We run robotics courses in schools and colleges, and our own technicians keep the equipment working. We need a desktop robot arm driven by hobby servos, with a turning wrist and a gripper, that students can program and watch at close range.

1. We need 2,000 arms a year.
2. Base, shoulder, elbow, wrist pitch and wrist roll must each have 180° of drive travel.
3. The middle of the grip must reach 380 mm from the base's vertical axis.
4. With the upper arm upright and the forearm level, the arm must lift 283 g for a short time. Ordinary class parts weigh up to 30 g and are handled at any reach.
5. A half turn of the base may take 3 s with a class part at full reach.
6. The gripper must take parts up to 28 mm wide and press with at least 10 N, without marking them.
7. Power comes from our 6 V, 5 A adapters, which have a 5.5 × 2.1 mm plug, centre positive. Commands come from a nine-pin RS-232 port.
8. A dip in the motor supply must not reset the controller. A teacher must be able to cut the motors' power alone.
9. The arm is screwed to a bench with M3 screws. Base and controller together may cover 220 × 125 mm, not counting plugs and hanging leads.
10. The complete arm may weigh 1.1 kg, since it is carried between rooms.
11. Our technicians must be able to replace any servo with screwdrivers, hex keys and small spanners.
12. It works indoors, in dry rooms at 10 to 35 °C.
13. The maker is a light sheet-metal and plastics shop. It has no stamping press, and one person assembles each arm by hand.

---

**What the joints must hold**

I start at the far end, because each gram there loads every joint behind it. I allow 70 g for the gripper with its servo, 50 g for the roll unit, and 70 g for the wrist servo and its bracket. With 146 mm from shoulder to elbow, 187.5 mm from elbow to wrist and 102 mm from wrist to mid-grip, the grip reaches about 432 mm from the base axis, since the shoulder sits 3 mm behind it.

With the forearm level and the jaws empty, the elbow holds 9.81 × (0.070 × 0.262 + 0.050 × 0.24 + 0.070 × 0.175) = 0.42 N·m. The 283 g load adds 2.78 N × 0.289 m = 0.80, so it needs 1.22 N·m. A quarter-scale servo stalls at 1.29. That is only 6% more, on masses that I allow, so the lift isn't shown yet.

Stretched out and empty, the shoulder holds about 1.0 N·m. A 30 g part makes that 1.13. Hobby servos have no continuous rating, so I allow half of stall for class work. That calls for the giant size, at 2.42 N·m. A class will also try the full 283 g at full stretch, which asks about 2.2 N·m, so I size the structure for that.

A counterweight 60 mm behind the shoulder would have to weigh 1.0 / (9.81 × 0.06) = 1.7 kg, more than the whole arm may. Moving the 110 g elbow servo down to the base would save only 0.14 N·m, and would add a belt or rods to adjust. Each arm joint is therefore driven directly by its servo.

**Forks, and a pivot opposite each servo**

A servo's output bearing shouldn't carry the arm's side loads alone. Each pitch joint is a fork: one leg is screwed to the servo's horn, the other turns on a pivot in the servo bracket's far wall.

At shoulder and elbow the pivot also damps. Polycarbonate discs turn round a 6 × 10 mm sleeve, and a wave spring, 1.6 mm high when fitted, presses them with 12 N. I expect about 0.045 N·m of drag, with nothing to set. The lighter wrist gets a flanged 3 × 8 × 3 mm ball bearing.

One strip can't be folded into a fork at both ends, so the upper arm is two C brackets joined web to web. All the shoulder's torque enters by the horn leg and twists the strip on its way to the joint. About 1.7 N·m is left there. In a strip of 25 × 1.9 mm that gives 3 × 1,700 / (25 × 1.9²) = 57 MPa. In the 1.52 mm sheet of the servo brackets it would be 88 MPa, too near the 110 MPa or so at which 5052-H32 yields in shear. The C brackets are therefore 1.9 mm, and so are the forearm's L brackets, which the elbow's torque bends flatwise.

The forearm is a 12.7 × 0.9 mm aluminium tube on two turned hubs. At 1.2 N·m its stress away from the screw holes is 1,200 / 92 = 13 MPa, and the leads can be tied along it. The elbow horn sits one spline tooth round, which is 15°. The forearm still straightens fully, and its tube stays clear of the upper arm when it folds.

**A turntable that tips**

At full stretch the 2.2 N·m tries to tip the turntable over its front supports, 31 mm from the axis. They carry about 71 N. A plain ABS disc sliding at 38.5 mm radius, with friction of 0.25, would take 71 × 0.25 × 0.0385 = 0.68 N·m to turn. The standard servo that I want here stalls at 0.59.

So the table rolls on five 6 mm acetal beads on steel pins, which cuts the drag to about 0.1 N·m. Its spline socket ends 0.4 mm above the spline, so the beads set the height and the centre screw draws the table down on them. That screw is the only hold-down. After the arm's own weight is taken off, it and the servo's shaft see about 60 N. Whether the servo bears that pull isn't shown; its maker must say, or the table needs its own retainer.

**Jaws that stay parallel**

Jaws on a straight rail meet a part squarely at any width; pivoted fingers would meet a 28 mm part at an angle. A crank disc with 9.5 mm throw pulls both jaws through 16 mm links and opens them 31.75 mm. At the worst crank angle the 0.40 N·m servo gives 400 / (2 × 11.2) = 18 N a jaw. The links pull 13 mm behind the rail, so each jaw has a guide 15.8 mm long to keep it from cocking. With grease, I expect 12 to 13 N at the pads. These are 3 mm foam, so they don't mark the part.

**Power and leads**

By torque, speed and 60% efficiency, the shoulder servo draws 5 A at stall and all six together 11 A. The adapter gives 5 A, so its voltage will dip. The controller therefore runs from its own 9 V battery, and each supply has its own toggle switch. Board, switches and jack stand on a plate behind the drum, bolted to its two rear tabs. A separate box would need its own fixing and longer leads.

A servo's own plug and its header bear 3 A, which the shoulder's 5 A would exceed by two thirds. The shoulder servo therefore has a 3.96 mm plug and header rated 7 A. The plug is crimped on before assembly, and on spare servos too.

The elbow, wrist, roll and gripper leads drop from the elbow to the board in a free loop. It is 370 mm long, and the farthest reach takes 340. Six twist ties of plastic-coated wire hold these leads, because common cable ties would have to be cut to change a servo. Their twisted ends are bent flat, clear of the joints.

**How it is made**

At 2,000 a year without a stamping press, the brackets are laser-cut, folded and anodised. One hole pattern, 8 mm with four M2 holes on a 16.8 mm circle, joins most of them. Drum, turntable, beads and the gripper's rigid pieces are moulded, since most of them carry spline sockets, cups and pins that would otherwise be many small operations. The gripper body is acetal and the jaws ABS, because unlike plastics slide better on each other. The link and jaw pins are moulded on and heat-staked.

**Assembly and service**

The beads and base servo go into the drum first, then the electronics behind it. The turntable follows with its bracket, and its centre screw must go in before the shoulder servo covers it. The forearm is built aside. Each fork slides over its horn and wall, and is centred by its pivot before the horn screws go in. The gripper goes on the roll servo before its own servo, which would block the screw.

**Check against the brief**

- Travel: met, 180° a servo. The brackets can touch before some ends of travel, so the host program must limit shoulder and elbow.
- Reach: met, 432 mm against 380.
- 283 g lift: to be tested. The elbow needs 1.22 N·m and about 0.045 for the friction discs, against 1.29 at stall. That leaves 0.025 to turn the oil damper it is still to get, so the lift will be slow. The weight of the forearm's tube and leads isn't in that sum and must be added; if it takes the rest, the elbow needs a stronger servo. Shoulder, elbow and wrist together draw about 4.6 A, which leaves little for the gripper.
- 30 g parts: to be tested. The shoulder needs 1.17 N·m with damper drag, against 1.21 at half stall, and the weight of the leads and of the elbow's oil damper may use up that margin. Heating over a lesson decides.
- Half turn in 3 s: met by calculation. It needs about 0.11 N·m with bead drag, at a peak of 120°/s, against 0.59 at stall and 330°/s free.
- Grip: 28 mm met, with 31.75. The 10 N depends on friction and is to be tested.
- Supply, port and switches: met. The battery is one more thing to replace, and only its snap lead holds it. The plate needs a clip for it, which isn't in the model yet.
- Bench: met, 192 × 109 mm over the switch levers against 220 × 125, with slots for four M3 screws.
- Mass: not shown for the complete arm. As drawn it is about 0.91 kg, or 0.96 with the 9 V battery, against 1.1. That leaves 0.14 kg for the oil dampers and the battery's clip, whose weights are still to be checked.
- Servo replacement: met. The screws need only the tools named, and the twist ties and plugs open by hand. Spare servos are supplied with leads of the right length and their plugs fitted, so none has to be soldered or crimped. The base servo is the slowest: the arm and shoulder servo come off first.
- Dry rooms at 10 to 35 °C: to be tested. Nothing needs sealing there, and ABS softens only above 80 °C, but the servos' heating at 35 °C stays open.
- Volume and maker's limits: the limits are met. The shop has no metal to stamp, and one person can do the assembly. 2,000 a year, about 40 a week, isn't shown until the hours per arm are worked out. The clinch nuts and the wrist bearing need a hand press, the pins and the jaws' inserts a heated tool, the shoulder servo's plug a crimping tool, the board and power wires a soldering iron, and the hubs a lathe or a supplier.

Some weak spots stay open, and the first must be cured. There are no brakes or balance springs, so the arm sinks when power is cut. Students stand close, so oil dampers at shoulder and elbow must slow its fall to either side, without costing the elbow its 283 g lift. This need is missed: a drag that does both has still to be worked out, and so have the dampers' place, fixing and weight. A power cut with 283 g at full stretch is to be tested. At full stretch 283 g would draw more than 5 A, so heavy parts must stay close in. A class will try it all the same, which the shoulder's 7 A plug bears. The lower C bracket alone may twist by nearly 2° there, which drops the grip by about a centimetre. Staked pins mean that a worn link is replaced together with its mates. Links and crank are both acetal, so wear in their pivots is to be tested, as is a stall with the jaws fully open. Each bowed link takes about 100 N there, which gives nearly 70 MPa at its inner edge, about where acetal yields. The host program must therefore stop the jaws at 30 mm, where a link takes about 40 N.

The model that follows doesn't have the oil dampers or the battery's clip yet, and its release waits for them.

design.py (build123d, millimetres) builds the pieces and their assembly, and ends with product, the parts list, where each made piece names the folder of its shop programs. Its other words: bodies: what moves as one, the first standing still; joins: how the copies of a body hold; joints: a tree, each at 0 in the pose drawn; flexible: thin and springy; loops: pins that close a linkage; cables: drawn only; order: each copy with the way it comes from, and how far; show: about six seconds of the product at work; stands: false if it is held, hung or bolted down; mounted: what a wall, door or bench holds; set: formed after fitting; in_place: wound, tied or threaded where it sits; yearly: how many are made in a year; spec: the ratings, loads, sizes and flows of such a product; drives: what moves each axis; tools: tool points with their payload. Part 1 of 3:

FILE: design.py
import math
from collections import namedtuple

from build123d import *

ON_FLOOR = (Align.CENTER, Align.CENTER, Align.MIN)
HANGING = (Align.CENTER, Align.CENTER, Align.MAX)

BASE_ANGLE, SHOULDER_ANGLE, ELBOW_ANGLE, WRIST_ANGLE, ROLL_ANGLE, CRANK_ANGLE = 30.5, 23.5, -38.5, 23.5, 52, 50
SERVO_TRAVEL = 180
ELBOW_CLOCKING = 15  # the elbow horn sits one spline tooth round, so that the tube clears the upper arm

# ---- Servos. below, top, boss, spline_top and horn_face count along the shaft from the underside of the tabs
Spline = namedtuple("Spline", "teeth d root screw pitch")
SPLINE_24, SPLINE_15 = Spline(24, 5.8, 5.2, 2.5, 0.45), Spline(15, 10, 8.8, 3, 0.5)  # Hitec standard and giant splines
Servo = namedtuple("Servo", "length width offset below tab top boss boss_d span holes across hole_d spline spline_top horn_face slope stepped", defaults=[False])
STANDARD = Servo(40.6, 19.8, 10.1, 26.6, 2.5, 9.4, 11.2, 12, 54.4, 48.2, 10, 4.2, SPLINE_24, 14.4, 16.2, 4)  # HS-645MG, 37.8 high
BASE_CASE = STANDARD._replace(length=39.8, offset=9.7, top=9.6, boss=11.4, spline_top=14.6)  # HS-485HB, 38 high
GRIP_CASE = STANDARD._replace(top=8.2, boss=10, spline_top=13.2)  # HS-422, 36.6 high
QUARTER = Servo(59, 29, 15, 35, 3, 12, 15, 13, 73.6, 66.6, 17, 4.2, SPLINE_24, 18.2, 20, 9)
GIANT = Servo(66, 30, 16.5, 39, 3.5, 15, 18.6, 17, 83, 75.2, 18, 4.2, SPLINE_15, 23.3, 25.7, 15, stepped=True)
MINI = Servo(32.4, 16.8, 7.2, 23.5, 2, 5.8, 7.5, 11, 44.4, 39.4, 8.6, 2.6, SPLINE_24, 10.7, 12.5, 2)
SPLINE_GRIP = 0.06  # a socket is so much smaller than its spline
HORN_GAP, HORN_FLOOR = 0.2, 1  # under a hub, and under its screw
GROMMET_L, GROMMET_H, GROMMET_UP = 2, 3.2, 3.6
CASE_PLAY = 0.2  # between a servo's case and what locates it
# Stall torque in N m and free speed in degrees a second at 6 V, in the order of the board's channels
RATINGS = {"Base": (0.59, 330), "Shoulder": (2.42, 430), "Elbow": (1.29, 260), "Wrist": (0.94, 300), "Gripper": (0.4, 375), "Roll": (0.47, 545)}
SERVO_VOLTS, GEAR_EFFICIENCY = 6, 0.6
STALL_AMPS = [torque * math.radians(speed) / SERVO_VOLTS / GEAR_EFFICIENCY for torque, speed in RATINGS.values()]

M2_CLOSE, M2_CLEAR, M25_CLEAR, M3_CLOSE, M3_CLEAR = 2.2, 2.4, 2.8, 3.2, 3.4
M2_NUT_H, M3_NUT_H, M3_THIN_H, WASHER_T = 1.6, 2.4, 1.5, 0.5
PILOT_22, PILOT_29 = 1.8, 2.3  # for tapping screws
CLINCH_HOLE = 4.2  # for M3 self-clinching nuts and standoffs

# ---- Bracket system
SHEET, ARM_SHEET = 1.52, 1.9  # the C and L brackets of upper arm and forearm take the heavier gauge
BEND_R = SHEET
STRIP_W = 25
PATTERN_BORE, PATTERN_R = 8, 8.4
RELIEF = 1.6  # slots beside the tabs' bends

# ---- Base drum and turntable
DRUM_FOOT_R, DRUM_TOP_R, DRUM_H, DRUM_WALL, DRUM_HOLE = 49.5, 47, 42.5, 2.3, 19.2
TAB_T, TAB_R, TAB_TIP_R, TAB_ROOT_W, TAB_TIP_W, TAB_SLOT = 3, 54.8, 61, 15, 8, (4.8, 3.5)
NOTCH_W, NOTCH_H = 9, 4.5  # at the rear
BOSS_D = 6.2  # for the servos' tab screws
NEST_X, NEST_T, NEST_L, NEST_DEPTH = (-3, 16), 1.4, 5, 2.5  # ribs that locate the base servo's case
# The turntable rests on five oiled beads, which roll on a straight band and hang on their pins
BEADS, BEAD_D, BEAD_L, BEAD_BAND, BEAD_BORE, BEAD_TRACK_R, BEAD_START, BEAD_POCKET = 5, 6, 4.6, 2.8, 1.8, 38.5, 36, 7.4
PIN_D, PIN_L, PIN_SLOT = 1.59, 9.53, 1.55
TABLE_Z, TABLE_T, TABLE_HUB_D, TABLE_MARK_R = 43.3, 3.5, 10, 33
TABLE_TOP = TABLE_Z + TABLE_T
BEAD_Z = TABLE_Z - BEAD_D / 2
BEAD_DROP = (BEAD_BORE - PIN_D) / 2
BASE_SERVO_Z = BASE_CASE.below + 0.5
# The socket is deeper than the spline, so the beads set the table's height, and the centre screw draws it down on all five
TABLE_FLOAT, TABLE_FLOOR = 0.4, 2
TABLE_HUB_GAP = 0.3  # between the hub and the servo's case once the table is drawn down
TABLE_SOCKET_Z = BASE_SERVO_Z + BASE_CASE.spline_top + TABLE_FLOAT
HEAD_POCKET_D, HEAD_POCKET_H = 4.4, 1.8  # for the bracket screws under the turntable

# ---- Arm
SHOULDER_X, ARM_Y, SHOULDER_Z = 3, 3, 68
UPPER_ARM = 146.05
LOWER_C_HALF, LOWER_C_SLANT, LOWER_C_EYE_R, BIG_HORN_R, BIG_HORN_SCREW_R = 39.1, 14, 16, 20.3, 11.2
HORN_SLOT_L = 4.6
UPPER_C_HALF, UPPER_C_SLANT = 33.6, 9
SMALL_HORN_R = 12
DISC_D, INNER_DISC_T, OUTER_DISC_T, DISC_THREAD = 24, 4.5, 2, 2  # damper discs
# The discs turn on a sleeve that the pivot screw clamps to the servo bracket. Its length leaves a wave spring 1.6 mm, where that gives 12 N:
# about 45 N mm of drag, with nothing to set
SLEEVE_D, SLEEVE_L, SLEEVE_PLAY, DAMPER_WASHER_D, DAMPER_WASHER_T = 6, 10, 0.1, 9, 0.8
OUTER_DISC_BORE = SLEEVE_D + 0.5
DAMPER_SPRING_H = SLEEVE_L - INNER_DISC_T - ARM_SHEET - OUTER_DISC_T
L_LEG, L_DROP = 23.9, 16.5
TUBE_D, TUBE_WALL, TUBE_L, TUBE_SCREW_X = 12.7, 0.9, 114.3, 8.5
HUB_D, HUB_T, HUB_NECK_D, HUB_STAND = 23, 2, 12, 2.5
HUB_SINK_D = 4.5  # the hub screws are countersunk, so that the tube clears their heads
HUB_PILOT_D, HUB_PILOT_L = PATTERN_BORE - 0.15, 1.5  # in the L bracket's bore
SPIGOT_D, SPIGOT_L, HUB_BORE = TUBE_D - 2 * TUBE_WALL - 0.25, 13, 4  # the tube screw draws the spigot against the tube's raw bore
ROLL_C_HALF, ROLL_C_L = 26.3, 50
BEARING_D, BEARING_W, BEARING_FLANGE_D, BEARING_FLANGE_T, LOCK_WASHER_T = 8, 3, 9.2, 0.6, 1  # MF83ZZ
BEARING_SEAT, SEAT_CHAMFER = BEARING_D - 0.01, 0.2
STANDOFF_L = 3  # the inner ring is screwed to a standoff that is clinched in the wrist bracket's wall

# Servo brackets: plate's outer face to the shaft, and the tabs' face, wall's inner face, front lip and ears across the arm
Bracket = namedtuple("Bracket", "servo rise tab_y wall_y lip_y ear_y wall_top half patterns ear_holes")
PIVOT_STACK = ARM_SHEET + INNER_DISC_T + SHEET
SHOULDER_BRACKET = Bracket(GIANT, SHOULDER_Z - TABLE_TOP, ARM_SHEET + GIANT.horn_face - LOWER_C_HALF, LOWER_C_HALF - PIVOT_STACK, -26, 12, 13, 41.6,
                           [(side * (GIANT.offset + SHOULDER_X), -ARM_Y) for side in (-1, 1)], [0])
ELBOW_BRACKET = Bracket(QUARTER, 19.3, ARM_SHEET + QUARTER.horn_face - UPPER_C_HALF, UPPER_C_HALF - PIVOT_STACK, -13.5, 12, 12.5, 36.8,
                        [(k * 2 * PATTERN_R, 0) for k in (-1, 0, 1)], [1])
WRIST_BRACKET = Bracket(STANDARD, L_DROP - ARM_SHEET, SHEET + STANDARD.horn_face - ROLL_C_HALF, ROLL_C_HALF + BEARING_FLANGE_T - BEARING_W - STANDOFF_L, -12, 17.5, 9.5, 28.2,
                        [(side * PATTERN_R, 0) for side in (-1, 1)], [0.5, 10])
ELBOW_L_X = QUARTER.offset - 2 * PATTERN_R
WRIST_L_X = STANDARD.offset + PATTERN_R
TUBE_Z = ELBOW_BRACKET.rise + ARM_SHEET - L_DROP
TUBE_START = ELBOW_L_X - L_LEG - HUB_STAND
FOREARM = TUBE_L + HUB_STAND + L_LEG + WRIST_L_X - TUBE_START  # with TUBE_Z this gives 187.5 from elbow to wrist

# ---- Gripper: origin on the roll axis under the crank, jaws toward -x, crank on top
DECK_TOP, DECK_T, DECK_HALF = 8.4, 2.2, 31
RAIL_X, RAIL_T, RAIL_HALF, RAIL_TOP, RAIL_BOTTOM, RAIL_HOLE = -14.1, 2.2, 33, 9.8, -5.3, 5.8
BACK_X, BACK_T, BACK_BOTTOM = 10.2, 2.5, -8
EAR_FACE_X, EAR_Y, EAR_Z, EAR_D, EAR_T, EAR_HOLE, EAR_RIB = BACK_X + 0.3, 29.2, 10.7, 6.4, 3.7, 2.9, 6
NECK_D, NECK_X, NECK_FLOOR = 10, 17.3, 1.8
GRIP_SERVO_Z = DECK_TOP - DECK_T - 1 - GRIP_CASE.top
SLIDE_PLAY = 0.1  # a side, of the jaws on their rail, which has silicone grease
JAW_TIP, JAW_KNEE, JAW_HEEL, JAW_W, JAW_TIP_W, JAW_TOP, JAW_BOTTOM, JAW_WALL = -37.5, -18.5, -10.6, 11, 2.8, 12.5, -7.3, 2
SHOE_X, SHOE_END, SHOE_IN, SHOE_OUT = -16, -9.4, 1.4, 14.4  # the jaws' guides on the rail
JAW_PIN_Y, TAIL_HALF, TAIL_END, TAIL_T = 6.5, 3.3, 4.5, 2.8
INSERT_X, INSERT_D, INSERT_L, INSERT_BOSS_D, INSERT_TOP = (-30.3, -20.8), 3.5, 4, 7, 6.8
PAD_T, PAD_L, PAD_H, PAD_CORNER = 3, 21, 19, 0.8
CRANK_D, CRANK_T, CRANK_R, CRANK_HUB_D, CRANK_FLOOR = 25, 2.3, 9.5, 8, 1.5
LINK_L, LINK_W, LINK_BOW, LINK_T, LINK_EYE_D, LINK_LIFT = 16, 5.4, 5, 2.2, 7, 0.5
# Each pivot is a moulded pin whose end is heat-staked to a head, against a stop that leaves it free to turn
Pivot = namedtuple("Pivot", "d grip head_d head_h")
JAW_PIVOT, CRANK_PIVOT = Pivot(4, LINK_T, 5.6, 0.8), Pivot(3.4, CRANK_T, 4.8, 1.6)
PIVOT_PLAY, END_PLAY, PIVOT_ROOT_R, HEAD_ROOM = 0.2, 0.1, 0.3, 0.6
LINK_Z = JAW_TOP + LINK_LIFT + END_PLAY
CRANK_Z = LINK_Z + LINK_T + END_PLAY + JAW_PIVOT.head_h + HEAD_ROOM
JAW_OPENING = 31.75
JAW_OVERTRAVEL = 1.3  # of each jaw after the pads meet: 1 mm takes up the play in slot and pivots, the rest squeezes the foam
DRAFT, ROOT_R = 1, 0.6  # of the mouldings

# ---- Electronics
CARRIER_T, CARRIER_HALF, CARRIER_X0, CARRIER_X1 = 3, 43, 33, 142
CARRIER_TOP = TAB_T + CARRIER_T
PANEL_X0, PANEL_X1, PANEL_Y, PANEL_H, PANEL_FOOT = 45, 83, -42, 20, 23
PANEL_SCREWS = [(56, -24), (76, -24)]
SWITCH_X, JACK_X, CONTROL_Z = (50.7, 62), 75.2, 17
SWITCH_HOLE, JACK_HOLE, LEVER_PIVOT, LEVER_TILT = 6.2, 8.2, 3, 13
BOARD_X, BOARD_W, BOARD_L, BOARD_T, BOARD_HOLES, BOARD_HOLE_D, SPACER_H = 113, 58.4, 76.2, 1.6, (50.8, 68.6), 3.2, 9.5
BOARD_Z = CARRIER_TOP + SPACER_H
BOARD_TOP = BOARD_Z + BOARD_T
PITCH, BANK_X, BANK_Y, HEADER_H, HEADER_PIN, HEADER_HOLE, PLUG_H = 2.54, 22, 26, 2.5, 0.64, 1, 14
USED_CHANNELS, COUPLING_L = 6, 28
# The shoulder servo's plug and header are of a stronger kind, and stand apart from the rest
SHOULDER_CHANNEL, POWER_AT, POWER_PITCH, POWER_PIN, POWER_HOLE, POWER_DEPTH = 1, (-20, -8), 3.96, 1.14, 1.7, 7
SMALL_CHANNELS = [n for n in range(USED_CHANNELS) if n != SHOULDER_CHANNEL]
TERMINAL_X, TERMINAL_Y, TERMINAL_PITCH = (-14.6, -6.5, 1.6), 32.9, 3.5  # VS1, VL, VS2
JUMPERS = {"supply": (-10.6, 25.8), "baud": (11, 5.5), "serial": (-19.2, -28.4)}  # 2 x 2 pins with two shunts each
SHUNT_H = 6.2
DSUB_W, DSUB_H, DSUB_DEPTH, DSUB_SCREWS, DSUB_PITCH, DSUB_ROWS, DSUB_LOCK_Y = 30.8, 12.5, 12.3, 25, 2.77, 2.84, 9.12  # D-sub size E, IEC 60807
DSUB_FLANGE, DSUB_NOSE, DSUB_WALL, DSUB_RIVET = 0.4, 6, 2.5, 3
DSUB_PINS = [(k * DSUB_PITCH / 2, DSUB_ROWS / 2 * (-1) ** k) for k in range(-4, 5)]
SNAP_AT, SNAP_L, SNAP_STUDS = (68.5, 16), 26, 12.7  # for a PP3 battery
WIRE_D, WIRE_STEP, POWER_WIRE_D = 1.4, 1.45, 2  # 22 and 18 AWG
TIE_W, TIE_T, TIE_HEAD, TIE_X, BUNDLE_Y, BUNDLE_R = 2.5, 0.8, (3, 6, 3), 4, 10.3, 3.7  # twist ties; the head is their twisted end, bent flat
LEAD_W, ELBOW_TIE_X, ELBOW_TIE_Y = 4.4, 47, 15.4


def channel_at(n):
    """Middle pin of a servo channel on the board: two banks of sixteen, in blocks of four, with the shoulder's apart."""
    if n == SHOULDER_CHANNEL:
        return POWER_AT
    row = n % 16
    return (-BANK_X if n < 16 else BANK_X, BANK_Y - PITCH * (row + row // 4))


def jaw_pin_y(angle):
    a = math.radians(angle)
    return CRANK_R * math.cos(a) + math.sqrt(LINK_L ** 2 - (CRANK_R * math.sin(a)) ** 2)


def crank_angle(opening):
    y = opening / 2 + PAD_T + JAW_PIN_Y
    return math.degrees(math.acos((y * y + CRANK_R ** 2 - LINK_L ** 2) / (2 * y * CRANK_R)))


def servo_holes(s):
    return [(s.offset + end * s.holes / 2, side * s.across / 2) for end in (-1, 1) for side in (-1, 1)]


def spline_points(spline, tight=0.0):
    count = 2 * spline.teeth
    return [tuple(Vector(((spline.root if k % 2 else spline.d) - tight) / 2, 0).rotate(Axis.Z, 360 * k / count))[:2] for k in range(count)]


def pattern_holes():
    """The system's hole pattern, cut from the open sketch at its locations."""
    Circle(PATTERN_BORE / 2, mode=Mode.SUBTRACT)
    with PolarLocations(PATTERN_R, 4):
        Circle(M2_CLOSE / 2, mode=Mode.SUBTRACT)


def bent_section(plane, outside, inside, t):
    """A strip's section from the corners of its outer and its inner face; the inside radius is one thickness."""
    with BuildSketch() as section:
        Polygon(*outside, *inside[::-1], align=None)
        for corners, radius in ((inside, t), (outside, 2 * t)):
            fillet([section.vertices().sort_by_distance((*c, 0))[0] for c in corners[1:-1]], radius)
    face = section.face()
    return plane * (face if face.normal_at().Z > 0 else -face)


def angle_section(plane, u, v, to_u, to_v, t=SHEET):
    """Two square legs from the outer corner (u, v) to to_u and to_v."""
    inner_u, inner_v = u + math.copysign(t, to_u - u), v + math.copysign(t, to_v - v)
    return bent_section(plane, [(to_u, v), (u, v), (u, to_v)], [(to_u, inner_v), (inner_u, inner_v), (inner_u, to_v)], t)


# ================================================================ Base

def make_base_drum():
    roof = DRUM_H - DRUM_WALL
    lean = (DRUM_FOOT_R - DRUM_TOP_R) / DRUM_H
    pocket_floor = BEAD_Z - BEAD_D / 2 - 0.4
    with BuildPart() as drum:
        with BuildSketch(Plane.XZ) as wall:
            Polygon((DRUM_FOOT_R - DRUM_WALL, 0), (DRUM_FOOT_R, 0), (DRUM_TOP_R, DRUM_H), (DRUM_HOLE / 2, DRUM_H), (DRUM_HOLE / 2, roof),
                    (DRUM_FOOT_R - DRUM_WALL - lean * roof, roof), align=None)
            fillet(wall.vertices().sort_by_distance((DRUM_TOP_R, DRUM_H, 0))[0], 0.8)
            fillet(wall.vertices().sort_by_distance((DRUM_TOP_R - DRUM_WALL, roof, 0))[0], 1)
        revolve(axis=Axis.Z)
        # four foot tabs with slots for the bench screws
        with BuildSketch() as tab:
            root = DRUM_FOOT_R - DRUM_WALL + 0.2
            Polygon((root, -TAB_ROOT_W / 2), (TAB_TIP_R, -TAB_TIP_W / 2), (TAB_TIP_R, TAB_TIP_W / 2), (root, TAB_ROOT_W / 2), align=None)
            fillet(tab.vertices().group_by(Axis.X)[-1], 2)
        foot = extrude(amount=TAB_T, taper=2 * DRAFT, mode=Mode.PRIVATE)
        with PolarLocations(0, 4, 45):
            add(foot)
        with BuildSketch():
            with PolarLocations(TAB_R, 4, 45):
                SlotOverall(*TAB_SLOT)
        extrude(amount=TAB_T, mode=Mode.SUBTRACT)
        # nut pockets under the rear tabs
        with BuildSketch():
            with PolarLocations(TAB_R, 2, -45, 180):
                RegularPolygon(2.85, 6, major_radius=False)
        extrude(amount=M3_THIN_H, mode=Mode.SUBTRACT)
        # notch for the base servo's lead
        with BuildSketch(Plane.YZ.offset(DRUM_TOP_R - DRUM_WALL)):
            Trapezoid(NOTCH_W, NOTCH_H, 87, align=(Align.CENTER, Align.MIN))
        extrude(amount=3 * DRUM_WALL, mode=Mode.SUBTRACT)
        # bosses for the servo's tabs
        boss_z = BASE_SERVO_Z + BASE_CASE.tab
        with Locations(*[(x, y, boss_z) for x, y in servo_holes(BASE_CASE)]):
            Cone(BOSS_D / 2, BOSS_D / 2 + 0.2, roof - boss_z, align=ON_FLOOR)
            Cone(PILOT_29 / 2 + 0.05, PILOT_29 / 2 - 0.05, roof - boss_z - 0.2, align=ON_FLOOR, mode=Mode.SUBTRACT)
        # ribs beside the servo's case and at its nose
        with BuildSketch(Plane.XY.offset(roof)):
            with Locations(*[(x, side * (BASE_CASE.width / 2 + CASE_PLAY / 2 + NEST_L / 2)) for x in NEST_X for side in (-1, 1)]):
                Rectangle(NEST_T, NEST_L)
            with Locations((BASE_CASE.offset - BASE_CASE.length / 2 - CASE_PLAY / 2 - NEST_L / 2, 0)):
                Rectangle(NEST_L, NEST_T)
        extrude(amount=BASE_SERVO_Z + BASE_CASE.top - NEST_DEPTH - roof, taper=DRAFT / 2)
        # a cup for each bead, and a slot that grips its pin
        with Locations((0, 0, roof)), PolarLocations(BEAD_TRACK_R, BEADS, BEAD_START):
            Cone(BEAD_POCKET / 2 + 1.3, BEAD_POCKET / 2 + 1.5, roof - pocket_floor + 1.4, align=HANGING)
            Box(PIN_L + 4.6, PIN_SLOT + 2.6, 2.2, align=HANGING)
        with Locations((0, 0, DRUM_H)), PolarLocations(BEAD_TRACK_R, BEADS, BEAD_START):
            Cone(BEAD_POCKET / 2 - 0.1, BEAD_POCKET / 2 + 0.1, DRUM_H - pocket_floor, align=HANGING, mode=Mode.SUBTRACT)
            Box(PIN_L + 0.4, PIN_SLOT, DRUM_H - BEAD_Z - BEAD_DROP + PIN_D / 2, align=HANGING, mode=Mode.SUBTRACT)
    return drum.part


def make_bead():
    with BuildPart() as bead:
        Sphere(math.hypot(BEAD_D, BEAD_BAND) / 2)
        Cylinder(BEAD_D / 2, BEAD_L, mode=Mode.INTERSECT)
        Hole(BEAD_BORE / 2)
    return bead.part


def make_turntable():
    # underneath it is flat, with a hub and pockets for the bracket screws
    hub_z = BASE_SERVO_Z + BASE_CASE.boss + TABLE_HUB_GAP + TABLE_FLOAT
    seat = TABLE_SOCKET_Z + TABLE_FLOOR
    with BuildPart() as table:
        with BuildSketch(Plane.XZ) as section:
            Polygon((M25_CLEAR / 2, hub_z), (TABLE_HUB_D / 2 - 0.1, hub_z), (TABLE_HUB_D / 2, TABLE_Z), (DRUM_TOP_R, TABLE_Z), (DRUM_TOP_R - 0.1, TABLE_TOP),
                    (2.8, TABLE_TOP), (2.7, seat), (M25_CLEAR / 2, seat), align=None)
            fillet([section.vertices().sort_by_distance((r, z, 0))[0] for r, z in ((DRUM_TOP_R, TABLE_TOP), (TABLE_HUB_D / 2, TABLE_Z))], ROOT_R)
        revolve(axis=Axis.Z)
        with BuildSketch(Plane.XY.offset(hub_z)):
            Polygon(*spline_points(SPLINE_24, SPLINE_GRIP), align=None)
        extrude(amount=TABLE_SOCKET_Z - hub_z, mode=Mode.SUBTRACT)
        with Locations((0, 0, hub_z)):
            Cone(SPLINE_24.d / 2 + 0.4, SPLINE_24.root / 2 - 0.1, 0.8, align=ON_FLOOR, mode=Mode.SUBTRACT)
        with Locations((0, 0, TABLE_Z)), PolarLocations(PATTERN_R, 4):
            Cylinder(M2_CLEAR / 2, TABLE_T, align=ON_FLOOR, mode=Mode.SUBTRACT)
            Cylinder(HEAD_POCKET_D / 2, HEAD_POCKET_H, align=ON_FLOOR, mode=Mode.SUBTRACT)
        with Locations((-TABLE_MARK_R, 0, TABLE_TOP)):
            Hole(M2_CLEAR / 2)
    return table.part


# ================================================================ Brackets

def servo_bracket(b):
    """A plate on z = 0 with a wall for the idle pivot and two tabs for the servo, which lies centred over it."""
    s = b.servo
    bend = BEND_R + SHEET
    tab_x = s.length / 2 + CASE_PLAY
    tab_top = b.rise + s.across / 2 + 4.5
    relief_y = b.tab_y + bend + SHEET
    with BuildPart() as bracket:
        with BuildSketch() as plate:
            with Locations((0, b.lip_y)):
                Rectangle(s.length, b.wall_y - BEND_R - b.lip_y, align=(Align.CENTER, Align.MIN))
            with Locations((0, b.tab_y + bend)):
                Rectangle(2 * b.half, b.ear_y - b.tab_y - bend, align=(Align.CENTER, Align.MIN))
            fillet([v for v in plate.vertices() if abs(v.Y - b.ear_y) < 0.01 and abs(v.X) > tab_x], 3)
            with Locations(*[(side * (tab_x - RELIEF / 2), relief_y) for side in (-1, 1)]):
                Circle(RELIEF / 2, mode=Mode.SUBTRACT)
                Rectangle(RELIEF, relief_y - b.lip_y, align=(Align.CENTER, Align.MAX), mode=Mode.SUBTRACT)
            fillet(plate.vertices().group_by(Axis.Y)[0], 2)
            with Locations(*b.patterns):
                pattern_holes()
            with Locations(*[(side * s.holes / 2, y) for side in (-1, 1) for y in b.ear_holes]):
                Circle(M3_CLEAR / 2, mode=Mode.SUBTRACT)
        extrude(amount=SHEET)
        # wall
        wall_h = b.rise + b.wall_top
        extrude(angle_section(Plane.YZ, b.wall_y + SHEET, 0, b.wall_y - BEND_R - 0.5, wall_h), s.length / 2, both=True)
        # tabs
        for side in (-1, 1):
            extrude(angle_section(Plane.YZ.offset(side * tab_x), b.tab_y, 0, b.tab_y + bend + 0.5, tab_top), side * (b.half - tab_x))
        fillet([e for e in bracket.edges().filter_by(Axis.Y) if abs(e.center().Z - wall_h) < 0.01 and e.center().Y > 0], 3)
        fillet([e for e in bracket.edges().filter_by(Axis.Y) if abs(e.center().Z - tab_top) < 0.01 and e.center().Y < 0], 2)
        with BuildSketch(Plane.XZ.offset(-b.tab_y)):
            with Locations((0, b.rise)), GridLocations(s.holes, s.across, 2, 2):
                Circle(M3_CLEAR / 2)
        extrude(amount=-SHEET, mode=Mode.SUBTRACT)
        with BuildSketch(Plane.XZ.offset(-b.wall_y)):
            with Locations((0, b.rise)), GridLocations(2 * s.offset, 0, 2, 1):
                Circle(CLINCH_HOLE / 2)
        extrude(amount=-SHEET, mode=Mode.SUBTRACT)
    return bracket.part


def make_shoulder_bracket():
    return servo_bracket(SHOULDER_BRACKET)


def make_elbow_bracket():
    return servo_bracket(ELBOW_BRACKET)


def make_wrist_bracket():
    return servo_bracket(WRIST_BRACKET)


def c_section(half, slant, height, t):
    """A C with its web on z = 0 and its legs upright, with or without slanted shoulders."""
    skew = t * math.tan(math.radians(22.5))
    outer = [(half - slant, 0), (half, slant), (half, height)] if slant else [(half, 0), (half, height)]
    inner = [(half - slant - skew, t), (half - t, slant + skew), (half - t, height)] if slant else [(half - t, t), (half - t, height)]
    return bent_section(Plane.YZ, *[[(-y, z) for y, z in side[::-1]] + side for side in (outer, inner)], t)


def leg_outline(length, eye_r):
    """The strip from the side: straight up to the axis, then round."""
    with BuildSketch(Plane.XZ) as side:
        Rectangle(STRIP_W, length, align=(Align.CENTER, Align.MIN))
        with Locations((0, length)):
            Circle(eye_r)
        if eye_r > STRIP_W / 2:
            fillet(side.vertices().filter_by_position(Axis.Y, 1, length - 1), 8)
    return side.sketch


def leg_holes(y, length, radius=PATTERN_R, d=M2_CLEAR, bore=PATTERN_BORE, slot=0):
    with BuildSketch(Plane.XZ.offset(-y)) as holes:
        with Locations((0, length)):
            Circle(bore / 2)
            with PolarLocations(radius, 4):
                Circle(d / 2)
            if slot:
                with PolarLocations(radius, 2, 90):
                    SlotOverall(slot, d)
    return holes.sketch


def arm_bracket(half, slant, eye_r, horn_screw_r, horn_screw_hole, slot=0):
    length = UPPER_ARM / 2
    with BuildPart() as bracket:
        extrude(c_section(half, slant, length + eye_r + 1, ARM_SHEET), eye_r + 1, both=True)
        extrude(leg_outline(length, eye_r), half + 1, both=True, mode=Mode.INTERSECT)
        extrude(leg_holes(-half, length, horn_screw_r, horn_screw_hole, slot=slot), 2 * ARM_SHEET, both=True, mode=Mode.SUBTRACT)
        extrude(leg_holes(half, length), 2 * ARM_SHEET, both=True, mode=Mode.SUBTRACT)
        with BuildSketch():
            Circle(PATTERN_BORE / 2)
            with PolarLocations(PATTERN_R, 4):
                Circle(M2_CLOSE / 2)
        extrude(amount=ARM_SHEET, mode=Mode.SUBTRACT)
    return bracket.part


def make_lower_c_bracket():
    return arm_bracket(LOWER_C_HALF, LOWER_C_SLANT, LOWER_C_EYE_R, BIG_HORN_SCREW_R, M3_CLOSE, HORN_SLOT_L)


def make_upper_c_bracket():
    return arm_bracket(UPPER_C_HALF, UPPER_C_SLANT, STRIP_W / 2, PATTERN_R, M2_CLEAR)


def make_roll_bracket():
    with BuildPart() as bracket:
        extrude(c_section(ROLL_C_HALF, 0, ROLL_C_L + STRIP_W, SHEET), STRIP_W, both=True)
        extrude(leg_outline(ROLL_C_L, STRIP_W / 2), ROLL_C_HALF + 1, both=True, mode=Mode.INTERSECT)
        extrude(leg_holes(-ROLL_C_HALF, ROLL_C_L), 2 * SHEET, both=True, mode=Mode.SUBTRACT)
        extrude(leg_holes(ROLL_C_HALF, ROLL_C_L, bore=BEARING_SEAT), 2 * SHEET, both=True, mode=Mode.SUBTRACT)
        chamfer(bracket.edges().filter_by(GeomType.CIRCLE).filter_by(lambda e: abs(e.radius - BEARING_SEAT / 2) < 1e-3).sort_by(Axis.Y)[-1], SEAT_CHAMFER)
        # window for the roll servo, with a notch that lets its grommet through
        with BuildSketch():
            RectangleRounded(MINI.width + 0.6, MINI.length + 0.6, 1)
            with Locations((0, MINI.length / 2)):
                RectangleRounded(MINI.width / 4 + 0.5, 2 * GROMMET_L + 0.6, 0.6)
            with GridLocations(MINI.across, MINI.holes, 2, 2):
                Circle(M2_CLEAR / 2)
        extrude(amount=SHEET, mode=Mode.SUBTRACT)
    return bracket.part


def make_l_bracket():
    """The long leg lies on z = 0 toward +x, the short one stands at x = 0."""
    with BuildPart() as bracket:
        extrude(angle_section(Plane.XZ, 0, 0, L_LEG, L_DROP + STRIP_W / 2, ARM_SHEET), STRIP_W / 2, both=True)
        fillet(bracket.edges().filter_by(Axis.X).group_by(Axis.Z)[-1], STRIP_W / 2 - 0.5)
        with Locations((L_LEG, 0)):
            Cylinder(STRIP_W / 2, ARM_SHEET, align=ON_FLOOR)
        for plane in (Plane((L_LEG, 0, 0), z_dir=(0, 0, 1)), Plane.YZ.shift_origin((0, 0, L_DROP))):
            with BuildSketch(plane):
                Circle(PATTERN_BORE / 2)
                with PolarLocations(PATTERN_R, 4):
                    Circle(M2_CLOSE / 2)
            extrude(amount=ARM_SHEET, mode=Mode.SUBTRACT)
    return bracket.part


def damper_disc(thickness, bore, screw_hole):
    with BuildPart() as disc:
        with BuildSketch():
            Circle(DISC_D / 2)
            Circle(bore / 2, mode=Mode.SUBTRACT)
            with PolarLocations(PATTERN_R, 2):
                Circle(screw_hole / 2, mode=Mode.SUBTRACT)
        extrude(amount=thickness)
    return disc.part


def make_inner_damper_disc():
    """It turns on the pivot's sleeve and rubs on the servo bracket's wall."""
    return damper_disc(INNER_DISC_T, SLEEVE_D + SLEEVE_PLAY, DISC_THREAD)


def make_outer_damper_disc():
    """It clears the sleeve, and the wave spring bears on it."""
    return damper_disc(OUTER_DISC_T, OUTER_DISC_BORE, M2_CLEAR)


# ================================================================ Forearm

HUB_CHAMFER, SPIGOT_CHAMFER = 0.3, 0.6
HUB_L = HUB_STAND + SPIGOT_L


def make_tube_hub():
    with BuildPart() as hub:
        with BuildSketch(Plane.XZ) as section:
            Polygon((HUB_BORE / 2, -HUB_PILOT_L), (HUB_PILOT_D / 2, -HUB_PILOT_L), (HUB_PILOT_D / 2, 0), (HUB_D / 2, 0), (HUB_D / 2, HUB_T), (HUB_NECK_D / 2, HUB_T),
                    (HUB_NECK_D / 2, HUB_STAND), (SPIGOT_D / 2, HUB_STAND), (SPIGOT_D / 2, HUB_L), (HUB_BORE / 2, HUB_L), align=None)
            chamfer(section.vertices().group_by(Axis.X)[-1], HUB_CHAMFER)
            chamfer(section.vertices().sort_by_distance((HUB_PILOT_D / 2, -HUB_PILOT_L, 0))[0], HUB_CHAMFER)
            chamfer(section.vertices().sort_by_distance((SPIGOT_D / 2, HUB_L, 0))[0], SPIGOT_CHAMFER)
        revolve(axis=Axis.Z)
        with PolarLocations(PATTERN_R, 4):
            Cylinder(M2_CLOSE / 2, HUB_T, align=ON_FLOOR, mode=Mode.SUBTRACT)
        with Locations((0, 0, HUB_T)), PolarLocations(PATTERN_R, 2):
            Cone(M2_CLOSE / 2, HUB_SINK_D / 2, (HUB_SINK_D - M2_CLOSE) / 2, align=HANGING, mode=Mode.SUBTRACT)
        # M3 for the tube screw, through both walls
        with Locations(Plane.YZ.shift_origin((0, 0, HUB_STAND + TUBE_SCREW_X))):
            Hole(1.5)
    return hub.part


def make_forearm_tube():
    with BuildPart() as tube:
        with BuildSketch():
            Circle(TUBE_D / 2)
            Circle(TUBE_D / 2 - TUBE_WALL, mode=Mode.SUBTRACT)
        extrude(amount=TUBE_L)
        with BuildSketch(Plane.YZ):
            with Locations((0, TUBE_SCREW_X), (0, TUBE_L - TUBE_SCREW_X)):
                Circle(M3_CLOSE / 2)
        extrude(amount=TUBE_D, mode=Mode.SUBTRACT)
    return tube.part


# ================================================================ Gripper

NECK_SOCKET_X = NECK_X - (MINI.spline_top - MINI.boss - HORN_GAP)
GRIP_BOSS_Z = GRIP_SERVO_Z + GRIP_CASE.tab
GRIP_SCREWS = [(y, x) for x, y in servo_holes(GRIP_CASE)[:2]]


def make_gripper_body():
    under = DECK_TOP - DECK_T
    slope = math.tan(math.radians(0.6))
    with BuildPart() as body:
        # deck, rail and back wall
        with BuildSketch(Plane.XZ) as deck:
            Polygon((RAIL_X + RAIL_T / 2, under - ROOT_R), (RAIL_X + RAIL_T - 0.1, under - ROOT_R), (RAIL_X + RAIL_T + ROOT_R, under), (BACK_X, under),
                    (BACK_X + slope * (under - BACK_BOTTOM), BACK_BOTTOM), (BACK_X + BACK_T, BACK_BOTTOM), (BACK_X + BACK_T, DECK_TOP), (RAIL_X + RAIL_T / 2, DECK_TOP), align=None)
            fillet(deck.vertices().sort_by_distance((BACK_X, under, 0))[0], ROOT_R)
        extrude(amount=DECK_HALF, both=True)
        with BuildSketch(Plane.XZ):
            back = RAIL_X + RAIL_T
            Polygon((RAIL_X, RAIL_BOTTOM), (back - slope * (under - RAIL_BOTTOM), RAIL_BOTTOM), (back, under), (back, RAIL_TOP), (RAIL_X, RAIL_TOP), align=None)
        extrude(amount=RAIL_HALF, both=True)
        chamfer(body.edges().filter_by(Axis.X).filter_by(lambda e: abs(abs(e.center().Y) - RAIL_HALF) < 0.01), 0.5)
        # four ears for an adapter plate, on a rib at each end of the wall
        with BuildSketch(Plane.YZ.offset(EAR_FACE_X)):
            with GridLocations(2 * DECK_HALF - EAR_RIB, 0, 2, 1):
                Rectangle(EAR_RIB, 2 * EAR_Z)
        extrude(amount=BACK_X + BACK_T - EAR_FACE_X)
        with Locations(Plane.YZ.offset(EAR_FACE_X)), GridLocations(2 * EAR_Y, 2 * EAR_Z, 2, 2):
            Cone(EAR_D / 2, EAR_D / 2 - 0.1, EAR_T, align=ON_FLOOR)
            Cylinder(EAR_HOLE / 2, EAR_T, align=ON_FLOOR, mode=Mode.SUBTRACT)
        # neck with the socket for the roll servo's spline; its screw goes in through the rail
        with Locations(Plane.YZ.offset(BACK_X + BACK_T)):
            Cone(NECK_D / 2 + 0.15, NECK_D / 2, NECK_X - BACK_X - BACK_T, align=ON_FLOOR)
        with BuildSketch(Plane.YZ.offset(NECK_X)):
            Polygon(*spline_points(SPLINE_24, SPLINE_GRIP), align=None)
        extrude(amount=NECK_SOCKET_X - NECK_X, mode=Mode.SUBTRACT)
        with Locations(Plane.YZ.offset(NECK_X)):
            Cone(SPLINE_24.root / 2 - 0.1, SPLINE_24.d / 2 + 0.4, 0.8, align=HANGING, mode=Mode.SUBTRACT)
            Hole(M25_CLEAR / 2)
        with Locations(Plane.YZ.offset(RAIL_X)):
            Cone(RAIL_HOLE / 2, RAIL_HOLE / 2 - 0.3, NECK_SOCKET_X - NECK_FLOOR - RAIL_X, align=ON_FLOOR, mode=Mode.SUBTRACT)
        # the servo's seat: a hole for its boss and two posts for its short tab
        with Locations((0, 0, DECK_TOP)):
            Hole(GRIP_CASE.boss_d / 2 + 0.15, DECK_T)
        with Locations(*[(x, y, GRIP_BOSS_Z) for x, y in GRIP_SCREWS]):
            Cone(BOSS_D / 2 - 0.1, BOSS_D / 2 + 0.1, under - GRIP_BOSS_Z, align=ON_FLOOR)
            Cone(PILOT_29 / 2 + 0.05, PILOT_29 / 2 - 0.05, under - GRIP_BOSS_Z + 0.9, align=ON_FLOOR, mode=Mode.SUBTRACT)
    return body.part


def pivot_pin(pivot, seat_d, seat_h, staked):
    """A seat below z = 0 and a pin on it: with its head, or as moulded, longer by the head's volume."""
    r, top = pivot.d / 2, pivot.grip + 2 * END_PLAY
    with BuildPart() as head:
        with Locations((0, 0, top)):
            Cylinder(pivot.head_d / 2, pivot.head_h, align=ON_FLOOR)
        fillet(head.edges().group_by(Axis.Z)[-1], 0.7 * pivot.head_h)
    length = top if staked else top + head.part.volume / (math.pi * r * r)
    with BuildPart() as pin:
        with BuildSketch(Plane.XZ) as section:
            Polygon((0, -seat_h), (seat_d / 2, -seat_h), (seat_d / 2, 0), (r, 0), (r, length), (0, length), align=None)
            fillet(section.vertices().sort_by_distance((r, 0, 0))[0], PIVOT_ROOT_R)
            if not staked:
                chamfer(section.vertices().sort_by_distance((r, length, 0))[0], PIVOT_ROOT_R)
        revolve(axis=Axis.Z)
        if staked:
            add(head.part)
    return pin.part


def pivot_hole(pivot):
    """Up from z = 0, with a lead-in that clears the pin's root."""
    r = (pivot.d + PIVOT_PLAY) / 2
    with BuildPart() as hole:
        Cylinder(r, pivot.grip, align=ON_FLOOR)
        Cone(r + PIVOT_ROOT_R, r, PIVOT_ROOT_R, align=ON_FLOOR)
    return hole.part


def jaw_outline():
    """From above, with the gripping face on y = 0. The shoe on the rail is wider than the finger, so that the jaw doesn't cock."""
    return [(JAW_TIP, 0), (SHOE_X, 0), (SHOE_X + 0.1, -SHOE_IN), (SHOE_END, -SHOE_IN), (-4, JAW_PIN_Y - TAIL_HALF), (TAIL_END, JAW_PIN_Y - TAIL_HALF),
            (TAIL_END, JAW_PIN_Y + TAIL_HALF), (-3, JAW_PIN_Y + TAIL_HALF), (SHOE_END, JAW_W), (SHOE_END - 0.1, SHOE_OUT), (SHOE_X + 0.1, SHOE_OUT), (SHOE_X, JAW_W),
            (JAW_KNEE, JAW_W), (JAW_TIP, JAW_TIP_W)]


def jaw_pocket():
    """The hollow in the finger's outer side, on its floor."""
    with BuildSketch(Plane.XZ.offset(-JAW_WALL)) as pocket:
        x0, x1 = JAW_TIP + 3, RAIL_X - SLIDE_PLAY - JAW_WALL
        with Locations(((x0 + x1) / 2, (JAW_TOP + JAW_BOTTOM) / 2)):
            RectangleRounded(x1 - x0, JAW_TOP - JAW_BOTTOM - 2 * JAW_WALL - 0.2, 1)
    return pocket.sketch


def make_far_jaw(staked=True):
    front, back = RAIL_X - SLIDE_PLAY, RAIL_X + RAIL_T + SLIDE_PLAY
    low, high, sole = RAIL_BOTTOM - SLIDE_PLAY, RAIL_TOP + SLIDE_PLAY, DECK_TOP + 2 * SLIDE_PLAY
    hook, middle = low + 1.8, RAIL_X + RAIL_T / 2
    pin = pivot_pin(JAW_PIVOT, 2 * TAIL_HALF - 0.6, LINK_LIFT + 1, staked)
    with BuildPart() as jaw:
        # finger, hooks round the rail and tail over the deck, drafted both ways from the pin
        with BuildSketch(Plane.XZ.offset(-JAW_PIN_Y)):
            Polygon((JAW_TIP, JAW_BOTTOM), (JAW_HEEL, JAW_BOTTOM), (JAW_HEEL, hook), (middle, hook), (middle, sole), (SHOE_END - 0.3, sole),
                    (SHOE_END + 1, JAW_TOP - TAIL_T), (TAIL_END, JAW_TOP - TAIL_T), (TAIL_END, JAW_TOP), (JAW_TIP, JAW_TOP), align=None)
        extrude(amount=SHOE_OUT - JAW_PIN_Y, both=True, taper=0.6)
        # the slot for the rail has the least draft
        with BuildSketch(Plane.XZ.offset(-JAW_PIN_Y)):
            Polygon((front, low), (back - 0.1, low), (back - 0.1, hook + 1), (back, hook + 2), (back, high), (front, high), align=None)
        extrude(amount=SHOE_OUT, both=True, taper=-DRAFT / 2, mode=Mode.SUBTRACT)
        with BuildSketch():
            Polygon(*jaw_outline(), align=None)
        extrude(amount=JAW_TOP + 1, both=True, mode=Mode.INTERSECT)
        extrude(jaw_pocket(), -SHOE_OUT, taper=-DRAFT, mode=Mode.SUBTRACT)
        # bosses for two inserts that take finger attachments
        with Locations(*[Plane((x, JAW_WALL, (JAW_TOP + JAW_BOTTOM) / 2), z_dir=(0, 1, 0)) for x in INSERT_X]):
            Cone(INSERT_BOSS_D / 2, INSERT_BOSS_D / 2 - 0.15, INSERT_TOP - JAW_WALL, align=ON_FLOOR)
            Cone(INSERT_D / 2 - 0.06, INSERT_D / 2, INSERT_TOP - JAW_WALL, align=ON_FLOOR, mode=Mode.SUBTRACT)
        # pin for the link, on a seat that lifts it clear of the other jaw
        with Locations((0, JAW_PIN_Y, JAW_TOP + LINK_LIFT)):
            add(pin)
    return jaw.part


def make_near_jaw(staked=True):
    far_jaw = make_far_jaw(staked)
    with BuildPart() as jaw:
        mirror(far_jaw, Plane.XZ)
    return jaw.part


def make_jaw_pad():
    with BuildPart() as pad:
        with BuildSketch():
            RectangleRounded(PAD_L, PAD_H, PAD_CORNER)
        extrude(amount=PAD_T)
    return pad.part


CRANK_HUB_Z = GRIP_SERVO_Z + GRIP_CASE.boss + HORN_GAP
CRANK_SOCKET_Z = GRIP_SERVO_Z + GRIP_CASE.spline_top


def make_crank_disc():
    top, seat = CRANK_Z + CRANK_T, CRANK_SOCKET_Z + CRANK_FLOOR
    hole = pivot_hole(CRANK_PIVOT)
    with BuildPart() as crank:
        with BuildSketch(Plane.XZ) as section:
            Polygon((M25_CLEAR / 2, CRANK_HUB_Z), (CRANK_HUB_D / 2, CRANK_HUB_Z), (CRANK_HUB_D / 2 + 0.15, CRANK_Z), (CRANK_D / 2, CRANK_Z), (CRANK_D / 2 - 0.1, top),
                    (2.8, top), (2.7, seat), (M25_CLEAR / 2, seat), align=None)
            fillet([section.vertices().sort_by_distance((r, z, 0))[0] for r, z in ((CRANK_D / 2, top), (CRANK_HUB_D / 2, CRANK_Z))], ROOT_R)
        revolve(axis=Axis.Z)
        with BuildSketch(Plane.XY.offset(CRANK_HUB_Z)):
            Polygon(*spline_points(SPLINE_24, SPLINE_GRIP), align=None)
        extrude(amount=CRANK_SOCKET_Z - CRANK_HUB_Z, mode=Mode.SUBTRACT)
        with Locations((0, 0, CRANK_HUB_Z)):
            Cone(SPLINE_24.d / 2 + 0.2, SPLINE_24.root / 2 - 0.1, 0.6, align=ON_FLOOR, mode=Mode.SUBTRACT)
        with Locations((0, 0, CRANK_Z)), PolarLocations(CRANK_R, 2, 90):
            add(hole, mode=Mode.SUBTRACT)
    return crank.part


def make_curved_link(staked=True):
    """Its pin stands in the crank disc at the origin, on a collar that keeps the disc above the jaws' pins; its eye takes the jaw's pin."""
    collar_top = CRANK_Z - END_PLAY - LINK_Z
    pin, hole = pivot_pin(CRANK_PIVOT, LINK_W - 0.4, collar_top - LINK_T, staked), pivot_hole(JAW_PIVOT)
    with BuildPart() as link:
        with BuildSketch():
            SlotArc(Edge.make_three_point_arc((0, 0), (LINK_L / 2, -LINK_BOW), (LINK_L, 0)), LINK_W)
            with Locations((LINK_L, 0)):
                Circle(LINK_EYE_D / 2)
        extrude(amount=LINK_T)
        with Locations((LINK_L, 0)):
            add(hole, mode=Mode.SUBTRACT)
        with Locations((0, 0, collar_top)):
            add(pin)
    return link.part


# ================================================================ Electronics

REAR_TABS = [(TAB_R * math.cos(math.radians(a)), TAB_R * math.sin(math.radians(a))) for a in (-45, 45)]
SPACERS = [(BOARD_X + i * BOARD_HOLES[0] / 2, j * BOARD_HOLES[1] / 2) for i in (-1, 1) for j in (-1, 1)]


def make_carrier():
    with BuildPart() as carrier:
        with BuildSketch() as outline:
            with Locations((CARRIER_X0, 0)):
                Rectangle(CARRIER_X1 - CARRIER_X0, 2 * CARRIER_HALF, align=(Align.MIN, Align.CENTER))
            fillet(outline.vertices().group_by(Axis.X)[-1], 4)
            Circle(DRUM_FOOT_R + 0.3, mode=Mode.SUBTRACT)
            fillet(outline.vertices().group_by(Axis.X)[0], 2)
            with Locations((DRUM_FOOT_R, 0)):
                SlotOverall(2 * NOTCH_W, NOTCH_W, mode=Mode.SUBTRACT)
            with Locations(*REAR_TABS, *SPACERS, *PANEL_SCREWS):
                Circle(M3_CLOSE / 2, mode=Mode.SUBTRACT)
        extrude(amount=CARRIER_T)
    return carrier.part


def make_switch_panel():
    with BuildPart() as panel:
        extrude(angle_section(Plane.YZ.offset(PANEL_X0), PANEL_Y, 0, PANEL_Y + PANEL_FOOT, PANEL_H), PANEL_X1 - PANEL_X0)
        fillet(panel.edges().filter_by(Axis.Y).group_by(Axis.Z)[-1], 2)
        fillet(panel.edges().filter_by(Axis.Z).group_by(Axis.Y)[-1], 5)
        with BuildSketch(Plane.XZ.offset(-PANEL_Y)):
            with Locations(*[(x, CONTROL_Z - CARRIER_TOP) for x in SWITCH_X]):
                Circle(SWITCH_HOLE / 2)
            with Locations((JACK_X, CONTROL_Z - CARRIER_TOP)):
                Circle(JACK_HOLE / 2)
        extrude(amount=-SHEET, mode=Mode.SUBTRACT)
        with Locations(*[(x, y, SHEET) for x, y in PANEL_SCREWS]):
            Hole(M3_CLEAR / 2)
    return panel.part

def make_controller_board():
    with BuildPart() as board:
        with BuildSketch():
            Rectangle(BOARD_W, BOARD_L)
            with GridLocations(*BOARD_HOLES, 2, 2):
                Circle(BOARD_HOLE_D / 2, mode=Mode.SUBTRACT)
            with Locations(POWER_AT), GridLocations(POWER_PITCH, 0, 3, 1):
                Circle(POWER_HOLE / 2, mode=Mode.SUBTRACT)
            with Locations(*[channel_at(n) for n in SMALL_CHANNELS]), GridLocations(PITCH, 0, 3, 1):
                Circle(HEADER_HOLE / 2, mode=Mode.SUBTRACT)
            with Locations(*JUMPERS.values()), GridLocations(PITCH, PITCH, 2, 2):
                Circle(HEADER_HOLE / 2, mode=Mode.SUBTRACT)
            with Locations((0, DSUB_LOCK_Y - BOARD_L / 2)):
                with Locations(*DSUB_PINS):
                    Circle(HEADER_HOLE / 2, mode=Mode.SUBTRACT)
                with GridLocations(DSUB_SCREWS, 0, 2, 1):
                    Circle(BOARD_HOLE_D / 2, mode=Mode.SUBTRACT)
        extrude(amount=BOARD_T)
    return board.part


# ================================================================ Bought units

JOURNAL_L = 8  # of an output shaft in its case


def servo_case(s):
    """Three-part case with tabs, label pad, grommet and case screws; the shaft stands on z, the long end points to +x."""
    with BuildPart() as case:
        with BuildSketch(Plane.XY.offset(-s.below)):
            with Locations((s.offset, 0)):
                RectangleRounded(s.length, s.width, 1.6)
        extrude(amount=s.below + s.top)
        chamfer(case.edges().group_by(Axis.Z)[-1] + case.edges().group_by(Axis.Z)[0], 0.6)
        # seams of the bottom cover and the gear cover
        with BuildSketch(Plane.XY.offset(-s.below + 2 * GROMMET_UP), Plane.XY.offset(-2.5)):
            with Locations((s.offset, 0)):
                Rectangle(s.length + 1, s.width + 1)
                RectangleRounded(s.length - 0.5, s.width - 0.5, 1.4, mode=Mode.SUBTRACT)
        extrude(amount=0.3, mode=Mode.SUBTRACT)
        # tabs with open holes, and a rib on each
        with BuildSketch():
            with Locations((s.offset, 0)):
                RectangleRounded(s.span, s.width - 1, 2)
            with Locations(*servo_holes(s)):
                Circle(s.hole_d / 2, mode=Mode.SUBTRACT)
            with Locations((s.offset, 0)), GridLocations(s.span, s.across, 2, 2):
                Rectangle(s.span - s.holes, s.hole_d / 2, mode=Mode.SUBTRACT)
        extrude(amount=s.tab)
        with BuildSketch(Plane.XZ):
            Polygon(*[(s.offset + x, z) for x, z in ((-s.span / 2, s.tab), (s.span / 2, s.tab), (s.length / 2, 1.8 * s.tab), (-s.length / 2, 1.8 * s.tab))], align=None)
        extrude(amount=0.7, both=True)
        # raised gear cover that slopes or steps off at the tail, pad with the label's recess, and bearing boss
        tail, foot = s.offset + s.length / 2, 1.8 * s.tab + 0.2
        label_x, nose_x = s.offset + s.length / 10, s.offset + s.length / 4
        with BuildSketch(Plane.XY.offset(s.top)):
            Circle(min(s.width / 2, s.length / 2 - s.offset) - 1)
            with Locations((label_x, 0)):
                RectangleRounded(s.length / 3, s.width - 2.4, 1)
            with Locations((nose_x, 0)):
                Circle(s.width / 3)
            with Locations((s.offset / 2, 0)):
                Rectangle(s.offset + 2, s.width - 5)
        extrude(amount=0.8)
        with BuildSketch(Plane.XY.offset(s.top + 0.8)):
            with Locations((label_x, 0)):
                RectangleRounded(s.length / 3 - 2, s.width - 4.4, 0.6)
        extrude(amount=-0.3, mode=Mode.SUBTRACT)
        if s.stepped:
            with BuildSketch(Plane.XY.offset(foot)):
                with Locations((tail, 0)):
                    Rectangle(2 * s.slope, 2 * s.width)
                with Locations((nose_x, 0)):
                    Circle(s.width / 3, mode=Mode.SUBTRACT)
            extrude(amount=s.top, mode=Mode.SUBTRACT)
        else:
            with BuildSketch(Plane.XZ):
                Polygon((tail, foot), (tail + 1, foot), (tail + 1, s.top + 1), (tail - s.slope, s.top + 1), align=None)
            extrude(amount=s.width, both=True, mode=Mode.SUBTRACT)
        with Locations((0, 0, s.top)):
            Cylinder(s.boss_d / 2, s.boss - s.top, align=ON_FLOOR)
        with Locations((0, 0, s.boss)):
            Hole(s.spline.d / 2 + 0.13, JOURNAL_L + 0.1)
        # grommet
        with Locations((s.offset - s.length / 2, 0, GROMMET_UP - s.below)):
            Box(2 * GROMMET_L, s.width / 4, GROMMET_H)
        # heads of the four case screws, sunk in the bottom
        with Locations((s.offset, 0, -s.below)), GridLocations(s.length - 6, s.width - 6, 2, 2):
            Cylinder(1.9, 1.6, align=ON_FLOOR, mode=Mode.SUBTRACT)
            with Locations((0, 0, 0.4)):
                Cone(1.2, 1.6, 1.2, align=ON_FLOOR)
    return case.part


def servo_output(s):
    with BuildPart() as output:
        with Locations((0, 0, s.boss - JOURNAL_L)):
            Cylinder(s.spline.d / 2 + 0.1, JOURNAL_L + HORN_GAP, align=ON_FLOOR)
        with BuildSketch(Plane.XY.offset(s.boss + HORN_GAP)):
            Polygon(*spline_points(s.spline), align=None)
        extrude(amount=s.spline_top - s.boss - HORN_GAP)
        with Locations((0, 0, s.spline_top)):
            Hole(s.spline.screw / 2, JOURNAL_L)
    return output.part


def servo_horn(s, radius, thickness, screw_r, pilot):
    """A round horn in its servo's coordinates."""
    hub_z = s.boss + HORN_GAP
    with BuildPart() as horn:
        with Locations((0, 0, s.horn_face)):
            Cylinder(radius, thickness, align=HANGING)
            fillet(horn.edges().filter_by(GeomType.CIRCLE), 0.5)
            Cylinder(s.spline.d / 2 + 1.8, s.horn_face - hub_z, align=HANGING)
            CounterBoreHole(s.spline.screw / 2 + 0.15, s.spline.screw + 0.1, s.horn_face - s.spline_top - HORN_FLOOR)
            with PolarLocations(screw_r, 4):
                Hole(pilot / 2)
        with BuildSketch(Plane.XY.offset(hub_z)):
            Polygon(*spline_points(s.spline, SPLINE_GRIP), align=None)
        extrude(amount=s.spline_top - hub_z, mode=Mode.SUBTRACT)
    return horn.part


def make_bearing_outer_ring():
    """The flange lies on z = 0."""
    with BuildPart() as ring:
        Cylinder(BEARING_FLANGE_D / 2, BEARING_FLANGE_T, align=ON_FLOOR)
        Cylinder(BEARING_D / 2, BEARING_W - BEARING_FLANGE_T, align=HANGING)
        chamfer(ring.edges().group_by(Axis.Z)[0], 0.2)
        Hole(2.35)
        with Locations((0, 0, BEARING_FLANGE_T), (0, 0, BEARING_FLANGE_T - BEARING_W)):
            Cylinder(3.4, 0.6, mode=Mode.SUBTRACT)
    return ring.part


def make_bearing_inner_ring():
    with BuildPart() as ring:
        with Locations((0, 0, BEARING_FLANGE_T)):
            Cylinder(2.3, BEARING_W, align=HANGING)
        Hole(1.5)
    return ring.part


SWITCH_BACK, SWITCH_BODY, LUG_L, LUG_PITCH = SHEET + 1.6, (8, 13, 10), 4, 4.7


def make_switch_body():
    with BuildPart() as body:
        with Locations((0, 0, -SWITCH_BACK)):
            Box(*SWITCH_BODY, align=HANGING)
        fillet(body.edges().filter_by(Axis.Z), 0.6)
        with Locations((0, 0, -SWITCH_BACK - SWITCH_BODY[2])), GridLocations(0, LUG_PITCH, 1, 3):
            Box(2, 0.8, LUG_L, align=HANGING)
    return body.part


def make_switch_bush():
    with BuildPart() as bush:
        with BuildSketch(Plane.XY.offset(-SWITCH_BACK)):
            RegularPolygon(4, 6, major_radius=False)
        extrude(amount=SWITCH_BACK - SHEET)
        with Locations((0, 0, -SHEET)):
            Cylinder(3, SHEET + 6.5, align=ON_FLOOR)
        with Locations((0, 0, LEVER_PIVOT)):
            Sphere(2.04, mode=Mode.SUBTRACT)
            Cylinder(2.04, 4, align=ON_FLOOR, mode=Mode.SUBTRACT)
    return bush.part


def make_switch_lever():
    with BuildPart() as lever:
        Sphere(2)
        Cylinder(1.2, 5, align=ON_FLOOR)
        with Locations((0, 0, 5)):
            Cone(1.2, 1.45, 8, align=ON_FLOOR)
        with Locations((0, 0, 13)):
            Sphere(1.5)
    return lever.part


JACK_BACK, JACK_LUGS = SHEET + 9, 5


def make_power_jack():
    """For a 5.5 x 2.1 mm barrel plug, centre positive."""
    with BuildPart() as jack:
        with Locations((0, 0, -SHEET)):
            Cylinder(5.3, JACK_BACK - SHEET, align=HANGING)
            Cylinder(4, SHEET + 3, align=ON_FLOOR)
        with Locations((0, 0, 3)):
            Hole(2.85, 9.5)
        with Locations((0, 0, -6.5)):
            Cylinder(1, 8, align=ON_FLOOR)
        with Locations((0, 0, -JACK_BACK)), GridLocations(JACK_LUGS, 0, 2, 1):
            Box(0.6, 2.4, LUG_L, align=HANGING)
    return jack.part


def make_battery_snap():
    with BuildPart() as snap:
        with BuildSketch():
            SlotOverall(SNAP_L, 13, rotation=90)
        extrude(amount=3)
        with Locations((0, SNAP_STUDS / 2, 3)):
            Cylinder(2.9, 3, align=ON_FLOOR)
            Cylinder(2, 3, align=ON_FLOOR, mode=Mode.SUBTRACT)
        with BuildSketch(Plane.XY.offset(3)):
            with Locations((0, -SNAP_STUDS / 2)):
                RegularPolygon(4.3, 6)
                Circle(2.9, mode=Mode.SUBTRACT)
        extrude(amount=3)
    return snap.part


DSUB_FRONT = Plane.XZ.shift_origin((0, 0, DSUB_H / 2))


def dsub_nose(wall=0.0):
    with BuildSketch(DSUB_FRONT) as nose:
        Trapezoid(17 - 2.4 * wall, 7.9 - 2 * wall, 80, rotation=180)
        fillet(nose.vertices(), 2.5 - wall)
    return nose.sketch


def make_serial_socket():
    """It stands on z = 0 and faces -y from the board's edge."""
    with BuildPart() as socket:
        for width, depth, height in ((DSUB_W, DSUB_DEPTH, 3), (DSUB_W, DSUB_WALL, DSUB_H), (19, DSUB_DEPTH, 10.5)):
            Box(width, depth, height, align=(Align.CENTER, Align.MIN, Align.MIN))
        extrude(dsub_nose(DSUB_FLANGE), DSUB_FLANGE + DSUB_NOSE)
        with Locations(DSUB_FRONT.offset(DSUB_FLANGE + DSUB_NOSE)), Locations(*DSUB_PINS):
            Hole(0.6, 5)
        with Locations(DSUB_FRONT), GridLocations(DSUB_SCREWS, 0, 2, 1):
            Hole(DSUB_RIVET / 2, DSUB_WALL)
        with Locations((0, DSUB_LOCK_Y)):
            with Locations(*DSUB_PINS):
                Cylinder(0.35, 3, align=HANGING)
            with GridLocations(DSUB_SCREWS, 0, 2, 1):
                Cylinder(1.5, 3, align=HANGING)
    return socket.part
